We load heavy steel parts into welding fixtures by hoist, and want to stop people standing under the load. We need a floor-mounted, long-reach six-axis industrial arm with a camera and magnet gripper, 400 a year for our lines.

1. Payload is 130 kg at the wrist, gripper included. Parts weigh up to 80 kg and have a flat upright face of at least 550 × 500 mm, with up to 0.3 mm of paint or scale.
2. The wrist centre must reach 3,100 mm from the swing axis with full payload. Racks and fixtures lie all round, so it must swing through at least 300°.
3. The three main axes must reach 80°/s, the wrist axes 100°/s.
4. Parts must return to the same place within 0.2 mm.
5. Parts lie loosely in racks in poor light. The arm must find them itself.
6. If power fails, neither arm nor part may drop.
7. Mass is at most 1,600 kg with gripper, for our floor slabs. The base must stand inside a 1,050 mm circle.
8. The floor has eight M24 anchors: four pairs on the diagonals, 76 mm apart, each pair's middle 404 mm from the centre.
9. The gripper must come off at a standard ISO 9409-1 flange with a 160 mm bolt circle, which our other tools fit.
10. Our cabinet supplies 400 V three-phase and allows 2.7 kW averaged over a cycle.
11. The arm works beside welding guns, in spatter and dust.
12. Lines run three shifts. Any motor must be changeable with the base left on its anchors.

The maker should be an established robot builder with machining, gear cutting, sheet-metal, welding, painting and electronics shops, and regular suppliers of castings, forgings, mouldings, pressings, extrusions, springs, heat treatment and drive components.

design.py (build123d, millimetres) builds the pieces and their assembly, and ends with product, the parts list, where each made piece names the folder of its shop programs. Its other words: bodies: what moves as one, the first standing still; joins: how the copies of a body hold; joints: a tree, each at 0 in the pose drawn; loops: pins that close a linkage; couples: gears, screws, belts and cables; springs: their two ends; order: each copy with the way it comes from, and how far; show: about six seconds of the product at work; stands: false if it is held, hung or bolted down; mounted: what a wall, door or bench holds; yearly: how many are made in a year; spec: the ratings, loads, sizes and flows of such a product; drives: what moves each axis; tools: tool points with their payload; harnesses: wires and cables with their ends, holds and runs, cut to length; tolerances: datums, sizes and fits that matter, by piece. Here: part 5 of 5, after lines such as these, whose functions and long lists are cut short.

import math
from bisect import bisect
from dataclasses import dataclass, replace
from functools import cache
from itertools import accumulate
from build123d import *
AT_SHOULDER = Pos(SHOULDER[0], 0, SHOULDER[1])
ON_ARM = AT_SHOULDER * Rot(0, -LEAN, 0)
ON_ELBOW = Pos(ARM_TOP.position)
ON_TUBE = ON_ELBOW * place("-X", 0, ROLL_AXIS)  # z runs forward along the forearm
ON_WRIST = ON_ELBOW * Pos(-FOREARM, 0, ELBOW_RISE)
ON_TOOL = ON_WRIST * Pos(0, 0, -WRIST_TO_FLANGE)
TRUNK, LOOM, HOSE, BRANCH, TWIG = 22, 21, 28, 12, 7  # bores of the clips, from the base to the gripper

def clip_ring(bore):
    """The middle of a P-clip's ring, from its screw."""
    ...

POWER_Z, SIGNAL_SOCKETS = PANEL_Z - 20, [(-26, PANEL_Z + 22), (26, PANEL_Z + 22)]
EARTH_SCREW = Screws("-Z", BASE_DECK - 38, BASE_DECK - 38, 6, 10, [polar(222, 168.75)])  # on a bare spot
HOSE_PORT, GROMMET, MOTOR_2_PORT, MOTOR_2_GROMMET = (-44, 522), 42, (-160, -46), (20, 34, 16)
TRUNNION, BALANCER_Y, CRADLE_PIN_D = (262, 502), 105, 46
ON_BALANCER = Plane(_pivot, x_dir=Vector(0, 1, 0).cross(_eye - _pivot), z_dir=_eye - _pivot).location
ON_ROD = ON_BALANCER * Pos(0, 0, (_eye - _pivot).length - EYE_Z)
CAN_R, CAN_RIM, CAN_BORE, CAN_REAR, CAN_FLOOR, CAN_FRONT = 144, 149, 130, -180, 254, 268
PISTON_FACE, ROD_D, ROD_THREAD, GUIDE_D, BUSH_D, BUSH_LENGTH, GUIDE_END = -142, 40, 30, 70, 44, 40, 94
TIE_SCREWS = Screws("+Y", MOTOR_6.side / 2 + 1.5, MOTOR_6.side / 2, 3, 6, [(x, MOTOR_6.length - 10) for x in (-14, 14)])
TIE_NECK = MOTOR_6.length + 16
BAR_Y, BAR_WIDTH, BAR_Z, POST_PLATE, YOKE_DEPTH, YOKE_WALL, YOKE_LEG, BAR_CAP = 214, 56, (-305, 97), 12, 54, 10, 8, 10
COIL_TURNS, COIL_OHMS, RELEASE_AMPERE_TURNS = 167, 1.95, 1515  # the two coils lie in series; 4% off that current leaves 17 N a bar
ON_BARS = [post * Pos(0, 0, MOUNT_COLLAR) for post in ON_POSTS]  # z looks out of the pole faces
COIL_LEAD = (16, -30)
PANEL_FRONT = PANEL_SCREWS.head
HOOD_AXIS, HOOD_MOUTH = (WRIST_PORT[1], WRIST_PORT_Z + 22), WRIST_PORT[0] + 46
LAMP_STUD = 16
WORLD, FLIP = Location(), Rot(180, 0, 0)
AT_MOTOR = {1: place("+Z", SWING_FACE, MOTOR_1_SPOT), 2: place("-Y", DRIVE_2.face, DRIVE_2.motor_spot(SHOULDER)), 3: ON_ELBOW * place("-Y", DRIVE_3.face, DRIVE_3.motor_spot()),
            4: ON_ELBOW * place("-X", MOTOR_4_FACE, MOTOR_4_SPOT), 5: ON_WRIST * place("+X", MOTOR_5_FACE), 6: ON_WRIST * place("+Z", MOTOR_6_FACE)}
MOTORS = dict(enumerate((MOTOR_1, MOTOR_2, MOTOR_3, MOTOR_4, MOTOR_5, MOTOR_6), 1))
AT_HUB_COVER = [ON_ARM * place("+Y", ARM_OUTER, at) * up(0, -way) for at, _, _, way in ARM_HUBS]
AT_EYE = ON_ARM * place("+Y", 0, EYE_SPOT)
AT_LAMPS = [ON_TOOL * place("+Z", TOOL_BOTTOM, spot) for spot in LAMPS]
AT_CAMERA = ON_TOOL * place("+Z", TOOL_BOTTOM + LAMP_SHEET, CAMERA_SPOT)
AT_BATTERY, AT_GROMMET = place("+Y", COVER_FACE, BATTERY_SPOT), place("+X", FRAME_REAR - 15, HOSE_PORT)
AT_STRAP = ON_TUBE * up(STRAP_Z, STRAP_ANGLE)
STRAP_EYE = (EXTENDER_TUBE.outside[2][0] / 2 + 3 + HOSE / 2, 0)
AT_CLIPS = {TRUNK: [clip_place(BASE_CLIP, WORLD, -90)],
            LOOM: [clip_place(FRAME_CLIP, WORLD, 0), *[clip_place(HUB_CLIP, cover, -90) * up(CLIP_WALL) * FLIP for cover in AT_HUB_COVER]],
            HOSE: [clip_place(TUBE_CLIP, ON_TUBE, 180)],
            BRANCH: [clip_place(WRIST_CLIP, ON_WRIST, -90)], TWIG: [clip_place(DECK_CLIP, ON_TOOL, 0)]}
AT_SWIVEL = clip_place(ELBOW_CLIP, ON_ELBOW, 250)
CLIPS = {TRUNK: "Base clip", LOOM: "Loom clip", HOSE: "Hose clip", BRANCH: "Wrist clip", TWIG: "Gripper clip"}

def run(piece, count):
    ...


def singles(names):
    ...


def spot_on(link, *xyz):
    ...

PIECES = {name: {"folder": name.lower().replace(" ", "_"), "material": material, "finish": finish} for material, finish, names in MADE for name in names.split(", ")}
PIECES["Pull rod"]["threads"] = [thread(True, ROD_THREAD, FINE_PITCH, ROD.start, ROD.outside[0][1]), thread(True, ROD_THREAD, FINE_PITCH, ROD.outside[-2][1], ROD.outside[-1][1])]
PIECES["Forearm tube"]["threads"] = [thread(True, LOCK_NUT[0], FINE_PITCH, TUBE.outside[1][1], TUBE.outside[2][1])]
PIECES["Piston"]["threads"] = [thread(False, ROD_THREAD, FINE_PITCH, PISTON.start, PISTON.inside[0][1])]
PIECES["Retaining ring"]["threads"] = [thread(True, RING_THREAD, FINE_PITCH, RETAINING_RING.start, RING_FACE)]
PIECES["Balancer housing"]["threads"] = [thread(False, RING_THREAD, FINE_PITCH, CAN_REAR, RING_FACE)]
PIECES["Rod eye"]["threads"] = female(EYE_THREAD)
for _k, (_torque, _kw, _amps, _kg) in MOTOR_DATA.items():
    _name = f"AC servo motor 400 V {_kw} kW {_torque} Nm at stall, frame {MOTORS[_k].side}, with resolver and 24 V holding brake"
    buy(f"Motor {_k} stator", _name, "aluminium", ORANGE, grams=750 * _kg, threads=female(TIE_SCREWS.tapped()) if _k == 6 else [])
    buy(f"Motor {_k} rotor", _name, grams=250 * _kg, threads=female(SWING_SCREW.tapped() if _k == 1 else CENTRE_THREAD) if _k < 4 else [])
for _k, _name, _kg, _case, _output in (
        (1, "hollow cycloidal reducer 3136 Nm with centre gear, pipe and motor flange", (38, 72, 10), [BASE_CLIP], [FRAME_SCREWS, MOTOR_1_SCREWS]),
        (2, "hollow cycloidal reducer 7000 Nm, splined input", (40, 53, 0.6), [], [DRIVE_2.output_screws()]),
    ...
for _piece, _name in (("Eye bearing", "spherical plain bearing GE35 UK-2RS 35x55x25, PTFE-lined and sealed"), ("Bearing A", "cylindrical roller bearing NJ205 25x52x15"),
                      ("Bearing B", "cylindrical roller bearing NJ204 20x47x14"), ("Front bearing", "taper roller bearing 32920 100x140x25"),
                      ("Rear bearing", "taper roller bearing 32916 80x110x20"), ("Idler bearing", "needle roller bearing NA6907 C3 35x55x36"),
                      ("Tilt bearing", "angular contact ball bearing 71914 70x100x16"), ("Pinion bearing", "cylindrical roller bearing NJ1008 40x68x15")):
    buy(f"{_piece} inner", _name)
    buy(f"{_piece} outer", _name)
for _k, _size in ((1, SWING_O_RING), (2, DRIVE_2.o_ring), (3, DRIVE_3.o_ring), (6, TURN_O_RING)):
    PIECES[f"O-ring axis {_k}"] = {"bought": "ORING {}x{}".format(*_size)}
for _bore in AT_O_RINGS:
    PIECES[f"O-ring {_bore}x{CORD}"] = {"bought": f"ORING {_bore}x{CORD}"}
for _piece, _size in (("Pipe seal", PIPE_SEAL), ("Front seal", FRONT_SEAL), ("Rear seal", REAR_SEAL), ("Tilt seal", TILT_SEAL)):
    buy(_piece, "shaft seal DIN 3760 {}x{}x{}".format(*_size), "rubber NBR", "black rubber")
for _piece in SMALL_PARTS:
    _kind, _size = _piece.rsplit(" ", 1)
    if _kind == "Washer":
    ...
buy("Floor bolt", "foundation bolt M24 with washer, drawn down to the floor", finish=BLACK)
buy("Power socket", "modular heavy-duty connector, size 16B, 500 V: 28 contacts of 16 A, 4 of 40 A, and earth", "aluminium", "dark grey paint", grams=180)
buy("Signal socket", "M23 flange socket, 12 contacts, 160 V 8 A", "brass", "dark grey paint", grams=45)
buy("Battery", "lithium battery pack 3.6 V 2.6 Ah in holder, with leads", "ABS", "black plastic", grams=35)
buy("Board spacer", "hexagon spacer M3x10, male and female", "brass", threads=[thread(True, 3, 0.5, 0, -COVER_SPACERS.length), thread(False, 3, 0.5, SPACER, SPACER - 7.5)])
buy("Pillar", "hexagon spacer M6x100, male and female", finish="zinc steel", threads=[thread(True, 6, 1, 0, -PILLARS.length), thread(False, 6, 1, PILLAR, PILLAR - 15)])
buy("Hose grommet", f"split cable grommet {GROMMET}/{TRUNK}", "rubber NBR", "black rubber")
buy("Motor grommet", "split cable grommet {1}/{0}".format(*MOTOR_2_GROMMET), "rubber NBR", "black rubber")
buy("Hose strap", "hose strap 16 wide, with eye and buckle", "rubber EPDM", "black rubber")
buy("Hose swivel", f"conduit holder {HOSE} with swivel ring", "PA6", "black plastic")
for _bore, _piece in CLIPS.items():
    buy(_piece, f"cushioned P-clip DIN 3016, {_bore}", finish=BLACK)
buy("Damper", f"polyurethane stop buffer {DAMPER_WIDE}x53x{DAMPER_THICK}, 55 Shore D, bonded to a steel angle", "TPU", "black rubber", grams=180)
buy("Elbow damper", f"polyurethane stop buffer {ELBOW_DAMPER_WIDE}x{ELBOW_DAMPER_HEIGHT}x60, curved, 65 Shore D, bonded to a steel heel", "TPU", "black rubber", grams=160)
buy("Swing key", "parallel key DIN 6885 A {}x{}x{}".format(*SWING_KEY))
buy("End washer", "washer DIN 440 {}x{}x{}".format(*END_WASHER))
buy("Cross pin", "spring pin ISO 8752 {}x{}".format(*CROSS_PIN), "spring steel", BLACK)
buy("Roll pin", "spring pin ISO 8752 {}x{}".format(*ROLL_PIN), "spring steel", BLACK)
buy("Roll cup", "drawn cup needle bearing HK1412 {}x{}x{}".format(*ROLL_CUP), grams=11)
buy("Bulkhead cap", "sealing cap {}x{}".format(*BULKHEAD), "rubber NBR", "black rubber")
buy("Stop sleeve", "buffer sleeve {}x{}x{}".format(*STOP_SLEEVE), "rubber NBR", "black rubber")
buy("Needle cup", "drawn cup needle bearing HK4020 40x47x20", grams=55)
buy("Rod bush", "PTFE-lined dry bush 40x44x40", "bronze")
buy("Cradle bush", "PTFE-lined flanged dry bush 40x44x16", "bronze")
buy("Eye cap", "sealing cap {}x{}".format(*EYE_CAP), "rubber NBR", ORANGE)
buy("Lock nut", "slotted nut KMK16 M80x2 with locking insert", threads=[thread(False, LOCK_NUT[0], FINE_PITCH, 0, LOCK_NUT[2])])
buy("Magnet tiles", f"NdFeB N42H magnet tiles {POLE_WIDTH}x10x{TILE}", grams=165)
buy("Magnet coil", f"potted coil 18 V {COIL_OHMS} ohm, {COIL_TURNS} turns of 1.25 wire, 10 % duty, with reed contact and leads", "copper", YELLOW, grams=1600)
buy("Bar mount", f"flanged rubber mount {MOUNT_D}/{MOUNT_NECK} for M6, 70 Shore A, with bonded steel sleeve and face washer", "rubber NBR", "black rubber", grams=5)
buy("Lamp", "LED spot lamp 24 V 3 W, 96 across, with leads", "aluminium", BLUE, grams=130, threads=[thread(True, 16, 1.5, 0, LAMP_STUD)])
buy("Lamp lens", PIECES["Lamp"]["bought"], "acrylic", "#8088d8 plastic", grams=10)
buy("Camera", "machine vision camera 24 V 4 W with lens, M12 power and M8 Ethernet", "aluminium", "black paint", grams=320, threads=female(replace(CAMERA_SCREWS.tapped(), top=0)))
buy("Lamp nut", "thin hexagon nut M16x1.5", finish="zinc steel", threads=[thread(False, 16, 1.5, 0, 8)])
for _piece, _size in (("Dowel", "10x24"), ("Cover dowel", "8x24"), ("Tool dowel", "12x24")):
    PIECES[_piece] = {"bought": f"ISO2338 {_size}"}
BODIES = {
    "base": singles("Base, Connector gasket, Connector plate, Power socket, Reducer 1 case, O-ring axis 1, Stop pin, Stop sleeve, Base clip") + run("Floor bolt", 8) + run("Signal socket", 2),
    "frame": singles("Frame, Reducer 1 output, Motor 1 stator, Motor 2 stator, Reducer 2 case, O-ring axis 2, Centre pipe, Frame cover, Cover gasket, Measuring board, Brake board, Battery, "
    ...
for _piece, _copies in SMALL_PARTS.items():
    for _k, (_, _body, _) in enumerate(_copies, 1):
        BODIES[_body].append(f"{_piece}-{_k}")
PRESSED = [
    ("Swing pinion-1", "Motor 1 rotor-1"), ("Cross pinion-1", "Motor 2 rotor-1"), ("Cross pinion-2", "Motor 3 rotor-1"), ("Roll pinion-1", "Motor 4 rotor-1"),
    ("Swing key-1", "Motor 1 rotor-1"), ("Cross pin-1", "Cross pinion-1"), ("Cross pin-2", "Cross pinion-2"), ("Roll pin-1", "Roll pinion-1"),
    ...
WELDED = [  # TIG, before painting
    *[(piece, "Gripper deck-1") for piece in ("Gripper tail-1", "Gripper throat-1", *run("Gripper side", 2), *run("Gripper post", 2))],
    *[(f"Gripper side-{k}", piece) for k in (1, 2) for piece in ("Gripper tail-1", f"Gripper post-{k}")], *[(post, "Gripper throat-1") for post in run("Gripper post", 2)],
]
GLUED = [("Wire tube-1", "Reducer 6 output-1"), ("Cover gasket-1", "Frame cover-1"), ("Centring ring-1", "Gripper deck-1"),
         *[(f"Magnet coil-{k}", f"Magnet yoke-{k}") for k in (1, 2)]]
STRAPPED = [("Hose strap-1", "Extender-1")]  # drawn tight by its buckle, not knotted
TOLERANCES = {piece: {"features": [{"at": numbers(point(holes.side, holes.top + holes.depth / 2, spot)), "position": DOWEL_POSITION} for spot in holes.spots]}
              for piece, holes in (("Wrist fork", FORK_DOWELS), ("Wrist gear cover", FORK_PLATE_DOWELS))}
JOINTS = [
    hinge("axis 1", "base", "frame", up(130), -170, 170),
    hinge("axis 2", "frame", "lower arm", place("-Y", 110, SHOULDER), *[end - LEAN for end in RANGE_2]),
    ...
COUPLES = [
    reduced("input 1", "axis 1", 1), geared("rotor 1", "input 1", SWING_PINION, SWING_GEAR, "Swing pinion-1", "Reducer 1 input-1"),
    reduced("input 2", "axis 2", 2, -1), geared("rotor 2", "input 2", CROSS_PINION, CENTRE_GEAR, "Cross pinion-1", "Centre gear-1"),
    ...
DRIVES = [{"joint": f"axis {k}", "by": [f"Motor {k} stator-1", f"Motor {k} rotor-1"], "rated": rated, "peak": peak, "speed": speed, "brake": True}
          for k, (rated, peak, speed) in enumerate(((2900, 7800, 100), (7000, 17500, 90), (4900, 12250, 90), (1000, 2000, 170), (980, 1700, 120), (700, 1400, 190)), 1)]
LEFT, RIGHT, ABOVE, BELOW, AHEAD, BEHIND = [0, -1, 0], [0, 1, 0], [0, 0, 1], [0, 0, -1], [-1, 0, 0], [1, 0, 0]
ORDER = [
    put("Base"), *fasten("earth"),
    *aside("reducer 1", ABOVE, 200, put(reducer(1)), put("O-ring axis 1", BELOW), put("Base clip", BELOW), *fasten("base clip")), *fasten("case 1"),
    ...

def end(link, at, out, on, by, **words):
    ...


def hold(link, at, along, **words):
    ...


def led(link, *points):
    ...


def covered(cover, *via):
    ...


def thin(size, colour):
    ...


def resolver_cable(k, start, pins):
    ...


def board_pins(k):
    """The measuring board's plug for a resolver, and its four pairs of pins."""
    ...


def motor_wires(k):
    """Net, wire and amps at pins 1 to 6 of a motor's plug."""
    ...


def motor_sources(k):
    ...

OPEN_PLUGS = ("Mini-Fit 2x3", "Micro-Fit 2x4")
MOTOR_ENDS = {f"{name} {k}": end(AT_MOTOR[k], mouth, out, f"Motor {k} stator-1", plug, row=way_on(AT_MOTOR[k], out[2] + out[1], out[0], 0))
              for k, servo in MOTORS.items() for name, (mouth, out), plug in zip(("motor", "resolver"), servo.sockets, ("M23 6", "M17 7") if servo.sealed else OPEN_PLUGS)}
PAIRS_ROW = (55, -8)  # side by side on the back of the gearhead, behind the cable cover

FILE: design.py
WRIST_PAIRS = {  # place in the row, and kind
    "motor 5": (250, OPEN_PLUGS[0]), "resolver 5": (232, OPEN_PLUGS[1]), "camera": (216, "M8 4"), "resolver 6": (200, OPEN_PLUGS[1]),
    "motor 6": (183, OPEN_PLUGS[0]), "magnets": (167, "XT30"), "tool": (155, "Micro-Fit 2x2"),
}


def pair_half(name, out, mate):
    along, plug = WRIST_PAIRS[name]
    return end(ON_WRIST, (along, *PAIRS_ROW), out, "Reducer 5 case-1", plug, row=BEHIND, mates=mate, keyed="by label")


ARM_ENDS = {
    "power": end(WORLD, (PANEL_FRONT + 14, 6, POWER_Z), BEHIND, "Power socket-1", "heavy-duty 29", drawn="Power socket-1", amps=16),
    "power 40 A": end(WORLD, (PANEL_FRONT + 14, -28, POWER_Z), BEHIND, "Power socket-1", "heavy-duty 4", drawn="Power socket-1", amps=40),
    "earth": end(WORLD, (*EARTH_SCREW.spots[0], EARTH_SCREW.joint), (-0.94, 0, -0.34), "Cap screw M6x10-1", "ring M6", row=BELOW),
    **{name: end(WORLD, (PANEL_FRONT + 12, *spot), BEHIND, socket, "M23 12", drawn=socket, keyed="coded inserts")
       for name, spot, socket in zip(("link in", "tool in"), SIGNAL_SOCKETS, run("Signal socket", 2))},
    **{name: {"board": board, "ref": f"J{k}"} for board, names in (
        ("Measuring board-1", ("link", "resolvers 1-3", "resolvers 4-6")), ("Brake board-1", ("brake supply", "brakes")))
       for k, name in enumerate(names, 1)},
    **{f"{name} {k}": MOTOR_ENDS[f"{name} {k}"] for k in (1, 2, 3, 4) for name in ("motor", "resolver")},
    **{name: pair_half(name, ABOVE, f"{name.capitalize()} lead.arm" if name.endswith("5") else f"Wrist.{name} in") for name in WRIST_PAIRS},
}
WRIST_ENDS = {
    **{f"{name} in": pair_half(name, BELOW, f"Arm.{name}") for name in WRIST_PAIRS if not name.endswith("5")},
    **{name: MOTOR_ENDS[name] for name in ("motor 6", "resolver 6")},
    "magnets": {"board": "Gripper board-1", "ref": "J1"},
    "tool": {"board": "Gripper board-1", "ref": "J13"},
    "camera": end(AT_CAMERA, (-39, 14, 30), AHEAD, "Camera-1", "M8 4"),
}


def clip_holds(*bores):
    return {f"{CLIPS[bore].lower()} {k}": hold(at, clip_ring(bore), RIGHT, by=f"{CLIPS[bore]}-{k}") for bore in bores for k, at in enumerate(AT_CLIPS[bore], 1)}


WRIST_HOLDS = {
    **clip_holds(BRANCH, TWIG),
    "tilt": hold(AT_MOTOR[6], (0, TIE_SCREWS.head + 7, TIE_NECK), ABOVE, tie="Tie bracket-1"),
    "plugs": hold(ON_WRIST, (138, 106, 0), AHEAD),
}
ARM_HOLDS = {
    **clip_holds(TRUNK, LOOM, HOSE),
    "grommet": hold(AT_GROMMET, (0, 0, 8), BELOW, by="Hose grommet-1"),
    "swivel": hold(AT_SWIVEL, clip_ring(HOSE), RIGHT, by="Hose swivel-1"),
    "strap": hold(AT_STRAP, (*STRAP_EYE, 0), ABOVE, by="Hose strap-1"),
    "hood": hold(ON_WRIST, (HOOD_MOUTH - 10, *HOOD_AXIS), AHEAD, by="Hose hood-1"),
    "sockets": hold(WORLD, (-225, 0, 40), BEHIND),
    "port": hold(WORLD, (-108, *HOSE_PORT), AHEAD),
    "frame": hold(WORLD, (-232, -42, 492), (-1, 0, -0.7)),
    "boards": hold(WORLD, (-325, 25, 435), AHEAD),
    "at 2": hold(WORLD, (-160, -68, 640), (-0.1, -0.5, 0.85)),
    "at 3": hold(ON_ELBOW, (52, 0, -64), (0.8, 0, -0.6)),
    "at 4": hold(ON_ELBOW, (-124, -226, 108), (-0.4, -0.2, 1)),
    "wrist": hold(ON_WRIST, (258, 62, 72), (-0.1, 0.3, -1)),
}
CONDUIT, BRAID, SLEEVE, ORANGE_SLEEVE = "conduit 21", "braid", "sleeve", "orange sleeve"
ARM_RUNS = [
    covered(SLEEVE, "power", 120, "sockets"), covered(SLEEVE, "power 40 A", 124, "sockets"), ["link in", 145, "sockets"], covered(SLEEVE, "tool in", 145, "sockets"),
    ["earth", 115, [-268, 32, 46], "sockets"], covered(BRAID, "sockets", 61, "base clip 1"),
    covered(BRAID, "base clip 1", 680, *led(WORLD, (-70, 0, 38), (0, 0, 120), (0, 0, 230), (3, -12, 320), (2, -50, 440), (-18, -56, 506)), "grommet"),
    covered(BRAID, "grommet", 43, "port"), covered(BRAID, "port", 140, [-180, -44, 520], "frame"),
    covered(ORANGE_SLEEVE, "port", 165, [-142, -46, 530], [*MOTOR_2_PORT, 560], "at 2"),
    covered(ORANGE_SLEEVE, "at 2", 125, "motor 2"), covered(ORANGE_SLEEVE, "at 2", 110, "resolver 2"),
    covered(SLEEVE, "frame", 140, [-278, -8, 455], "boards"),
    ["boards", 122, [-362, 0, 456], "resolvers 4-6"], ["boards", 152, [-394, 5, 456], "resolvers 1-3"], ["boards", 185, [-410, 15, 470], "link"],
    ["boards", 110, [-355, 0, 432], "brakes"], ["boards", 125, [-370, 0, 418], "brake supply"],
    covered(SLEEVE, "boards", 160, [-262, -12, 425], "motor 1"), ["boards", 155, [-255, 18, 436], "resolver 1"],
    covered(BRAID, "frame", 130, [-288, -36, 470], "loom clip 1"),
    covered(BRAID, "loom clip 1", 512, *led(AT_SHOULDER, (0, -21, -130), (0, -21, -60), (0, 35, 5), (0, 170, 0)), *led(AT_HUB_COVER[0], (18, 0, -32)), "loom clip 2"),
    covered(BRAID, "loom clip 2", 1505, *led(ON_ARM, (-112, 228, 98), (-140, 208, 190), (-90, 190, 800), (-62, 210, 1300), (-46, 228, 1396)), "loom clip 3"),
    # A slack turn under the hub cover winds up and lets out with axis 3, so that 900 mm of harness share its turn.
    covered(BRAID, "loom clip 3", 900, *led(AT_HUB_COVER[1], (42, -10, -13), (8, -55, -22), (-50, -92, -22), (-105, -48, -22), (-110, 40, -22), (-58, 102, -22), (8, 98, -20), (24, 42, -22)),
            *led(ON_ELBOW, (0, 180, 0), (-3, 55, 4), (25, 4, -36)), "at 3"),
    covered(BRAID, "at 3", 86, "swivel"),
    covered(SLEEVE, "at 3", 135, *led(ON_ELBOW, (65, -40, -98)), "motor 3"), ["at 3", 170, *led(ON_ELBOW, (62, -58, -102)), "resolver 3"],
    covered(SLEEVE, "at 3", 435, *led(ON_ELBOW, (88, -35, -66), (60, -85, 0), (15, -140, 64), (-70, -195, 66)), "at 4"),
    covered(SLEEVE, "at 4", 63, "motor 4"), ["at 4", 370, *led(ON_ELBOW, (-172, -228, 190), (-190, -234, 310), (-166, -242, 352)), "resolver 4"],
    # The conduit turns with the forearm, its end free in the swivel, so that only the loose wires inside take the twist of axis 4.
    covered(CONDUIT, "swivel", 1310, *led(ON_ELBOW, (205, -12, -110), (290, -74, -10), (290, -58, 130), (208, -6, 194), (0, 0, 200), (-300, 5, 205), (-420, 55, 204)), "hose clip 1"),
    covered(CONDUIT, "hose clip 1", 470, *led(ON_TUBE, (106, -34, 656), (90, -34, 830)), "strap"),
    covered(CONDUIT, "strap", 345, *led(ON_TUBE, (94, -62, 1090), (72, -112, 1190)), "hood"),

    covered(SLEEVE, "hood", 95, *led(ON_WRIST, (262, 53, 120)), "wrist"), covered(SLEEVE, "wrist", 75, "motor 5"), ["wrist", 81, "resolver 5"],
    covered(SLEEVE, "wrist", 120, "motor 6"), *[["wrist", length, name] for name, length in (("resolver 6", 105), ("magnets", 135), ("tool", 145), ("camera", 78))],
]
WRIST_RUNS = [
    *[[f"{name} in", length, *led(ON_WRIST, loop), "plugs"] for name, length, loop in (
        ("camera", 155, (206, 85, -64)), ("resolver 6", 145, (196, 84, -50)), ("motor 6", 120, (180, 80, -42)), ("magnets", 100, (168, 76, -34)), ("tool", 90, (158, 74, -28)))],
    covered(BRAID, "plugs", 20, "wrist clip 1"),
    covered(SLEEVE, "wrist clip 1", 240, *led(ON_WRIST, (55, 124, 0), (15, 126, 0), (0, 88, -4), (0, 55, 10)), "tilt"),
    covered(SLEEVE, "tilt", 130, *led(ON_WRIST, (8, 36, 92), (16, 0, 100)), "motor 6"), ["tilt", 130, *led(ON_WRIST, (-8, 36, 92), (-16, 0, 98)), "resolver 6"],
    covered(SLEEVE, "tilt", 940, *led(ON_WRIST, (0, 46, 86), (0, 24, 102), (0, 2, 80), (0, 0, 40), (0, 0, -170)),  # a slack turn under the deck takes the twist of axis 6
            *led(ON_TOOL, (0, 14, -16), (15, 62, -38), (70, 70, -38), (112, 10, -38), (85, -70, -38), (10, -108, -38), (-55, -110, -36), (-108, -85, -24)), "gripper clip 1"),
    ["gripper clip 1", 155, *led(ON_TOOL, (-124, -10, -30), (-134, 4, -64), (-160, -6, -76)), "magnets"],
    ["gripper clip 1", 175, *led(ON_TOOL, (-122, 0, -30), (-132, 20, -66), (-160, 14, -78)), "tool"], ["gripper clip 1", 180, *led(ON_TOOL, (-128, 0, -28), (-140, 24, -60)), "camera"],
]
DROP_AMPS = round(RELEASE_AMPERE_TURNS / COIL_TURNS, 1)
MAGNET_WIRES = [(net, thin(1.25, colour), DROP_AMPS) for net, colour in (("RETURN", "white"), ("DROP", "violet"))]
TOOL_WIRES = [(net, thin(0.5, colour), amps) for net, colour, amps in (("+24V", "red", 1.2), ("GND", "blue", 1.2), ("LIGHT", "yellow", 0.01), ("HELD", "green", 0.01))]


def pin_to_pin(start, finish, wires, skipped=0):
    return [[net, f"{start}.{skipped + pin}", f"{finish}.{pin}", wire, amps] for pin, (net, wire, amps) in enumerate(wires, 1)]


def camera_cable(start):
    """Pins as on an M8 Ethernet socket; the screen is clamped in the shells of both plugs."""
    return {"kind": "4x0.08 screened robot cable", "d": 3.8, "from": start, "to": "camera", "cores": [
        [net, str(pin), str(pin), colour, 0.02] for pin, (net, colour) in enumerate((("TD+", "yellow"), ("RD+", "white"), ("RD-", "blue"), ("TD-", "orange")), 1)]}


ARM_WIRES = [
    ["PE", "power.29", "earth.1", thin(4, "green-yellow"), 0],
    *[[net, source, f"motor {k}.{pin}", wire, amps] for k in MOTORS for pin, (source, (net, wire, amps)) in enumerate(zip(motor_sources(k), motor_wires(k)), 1)],
    *[[net, f"power.{20 + pin}", f"brake supply.{pin}", thin(1, colour), 3.6] for pin, (net, colour) in enumerate((("MANUAL", "red"), ("RELEASE", "orange"), ("GND", "blue")), 1)],
    *pin_to_pin("power", "magnets", MAGNET_WIRES, 23), *pin_to_pin("tool in", "tool", TOOL_WIRES, 5),
]
WRIST_WIRES = [wire for name, wires in (("motor 6", motor_wires(6)), ("magnets", MAGNET_WIRES), ("tool", TOOL_WIRES)) for wire in pin_to_pin(f"{name} in", name, wires)]
ARM_CABLES = [
    *[resolver_cable(k, *board_pins(k)) for k in MOTORS],
    {"kind": "4x0.25 screened robot cable", "d": 5.3, "from": "link in", "to": "link", "cores": [
        [net, str(pin), str(pin), colour, 0.3] for pin, (net, colour) in enumerate((("+24V", "brown"), ("GND", "white"), ("LINK_A", "green"), ("LINK_B", "yellow"), ("SCREEN", "screen")), 1)]},
    camera_cable("tool in"),
]


def wrist_lead(name, way, **conductors):
    """Plugged into motor 5 while the wrist is still on the bench."""
    return {"name": f"{name.capitalize()} lead", "after": "Motor 5 stator-1", "runs": [covered(SLEEVE, "arm", *way, name)], **conductors,
            "ends": {"arm": pair_half(name, BELOW, f"Arm.{name}"), name: MOTOR_ENDS[name]}}


def leads(name, board, ref, far, nets, *way, pins=(1, 2, 3, 4), **plug):
    """The leads that a unit comes with, plugged into a board; nets gives the amps of each."""
    return {"name": name, "after": board, "ends": {"plug": {"board": board, "ref": ref, "keyed": "by length", **plug}, "unit": far}, "runs": [covered("sleeve", "plug", *way, "unit")],
            "wires": [[net, f"plug.{k}", f"unit.{pin}", thin(1.25 if amps > 0.3 else 0.34, colour), amps]
                      for k, (pin, (net, amps), colour) in enumerate(zip(pins, nets.items(), ("red", "black", "white", "grey")), 1)]}


LAMP_LEADS = [(10, 165), (6, 165), (11, 255), (7, 255), (5, 115), (12, 375), (8, 375), (9, 170)]  # plug, length
HARNESSES = [
    {"name": "Arm", "after": "@connector plate", "ends": ARM_ENDS, "holds": ARM_HOLDS, "runs": ARM_RUNS, "wires": ARM_WIRES, "cables": ARM_CABLES},
    {"name": "Wrist", "after": "@gripper", "ends": WRIST_ENDS, "holds": WRIST_HOLDS, "runs": WRIST_RUNS, "wires": WRIST_WIRES,
     "cables": [resolver_cable(6, "resolver 6 in", range(1, 8)), camera_cable("camera in")]},
    wrist_lead("motor 5", [335, *led(ON_WRIST, (290, 64, -56), (400, 58, -8), (470, 52, 6), (486, 34, 2))],
               wires=pin_to_pin("arm", "motor 5", motor_wires(5))),
    wrist_lead("resolver 5", [385, *led(ON_WRIST, (280, 54, -66), (400, 56, -24), (480, 50, -10), (500, 18, 0))], cables=[resolver_cable(5, "arm", range(1, 8))]),
    leads("Battery", "Measuring board-1", "J4", end(AT_BATTERY, (0, 0, 18), ABOVE, "Battery-1", "lead"), {"BATTERY": 0.01, "GND": 0.01}, 130, [-308, -45, 440], [-296, -42, 400]),
    leads("Camera supply", "Gripper board-1", "J4", end(AT_CAMERA, (-39, -14, 30), AHEAD, "Camera-1", "M12 4", keyed="A-coded"), {"FUSED": 0.17, "GND": 0.17}, 130,
          *led(ON_TOOL, (-160, -20, -72)), pins=(1, 3)),
    *[leads(f"Coil {k}", "Gripper board-1", f"J{4 - k}", end(bar, (*COIL_LEAD, YOKE_WALL), BELOW, f"Magnet coil-{k}", "lead"),
            {**dict.fromkeys(("DROP", "MIDDLE", "LOW")[k - 1:k + 1], DROP_AMPS), "BETWEEN": 0.01, ("FUSED", "HELD")[k - 1]: 0.01}, 380 + 30 * k,
            *led(ON_TOOL, (-262, 50 * (2 * k - 3), -70), (-280, 170 * (2 * k - 3), -74)), *led(bar, (*COIL_LEAD, -160), (*COIL_LEAD, -40)), fitted_in_place=True)
      for k, bar in enumerate(ON_BARS, 1)],
    *[leads(f"Lamp {k}", "Gripper board-1", f"J{plug}", end(at, (0, 0, LAMP_STUD), ABOVE, f"Lamp-{k}", "lead"), {"FUSED": 0.13, "LAMPS": 0.13}, length)
      for k, (at, (plug, length)) in enumerate(zip(AT_LAMPS, LAMP_LEADS), 1)],
]


def pose(seconds, *angles):
    return {"move": {f"axis {k}": angle for k, angle in enumerate(angles, 1)}, "seconds": seconds}


product = {
    "name": "Long-reach six-axis industrial arm with magnet gripper",
    "yearly": 400,
    "pieces": PIECES,
    "bodies": BODIES,
    "joins": [[*pair, how] for how, pairs in (("press", PRESSED), ("weld", WELDED), ("glue", GLUED), ("tie", STRAPPED)) for pair in pairs],
    "tolerances": TOLERANCES,
    "joints": JOINTS,
    "loops": [{"between": ["balancer rod", "lower arm"], "at": spot_on(AT_EYE, 0, 0, BALANCER_Y), "axis": RIGHT}],
    "couples": COUPLES,
    "springs": [{"copy": copy, "from": ["balancer rod", spot_on(ON_ROD, 0, 0, PISTON_FACE)], "to": ["balancer", spot_on(ON_BALANCER, 0, 0, CAN_FLOOR)]}
                for copy in singles("Outer spring, Middle spring, Inner spring, Core spring")],
    "drives": DRIVES,
    "tools": [{"on": "Turning disc-1", "at": spot_on(ON_TOOL, 0, 0, 0), "payload_kg": 130}],
    "harnesses": HARNESSES,
    "order": ORDER,
    "show": [
        pose(1.4, -45, 20, 5, 0, -25, 0), {"light": True, "seconds": 0.4}, pose(1.0, -45, 42, 8, 0, -50, 45), pose(1.0, -20, 0, -10, 0, -20, 0),
        pose(1.8, 130, 25, -5, 90, -60, 180), pose(1.6, 0, 0, 0, 0, 0, 0)],
    "spec": {"grams": 1407000 + 38000, "volts": 400, "watts": 2700},
    "stands": False,
    "mounted": ["Base-1", *run("Floor bolt", 8)],
}
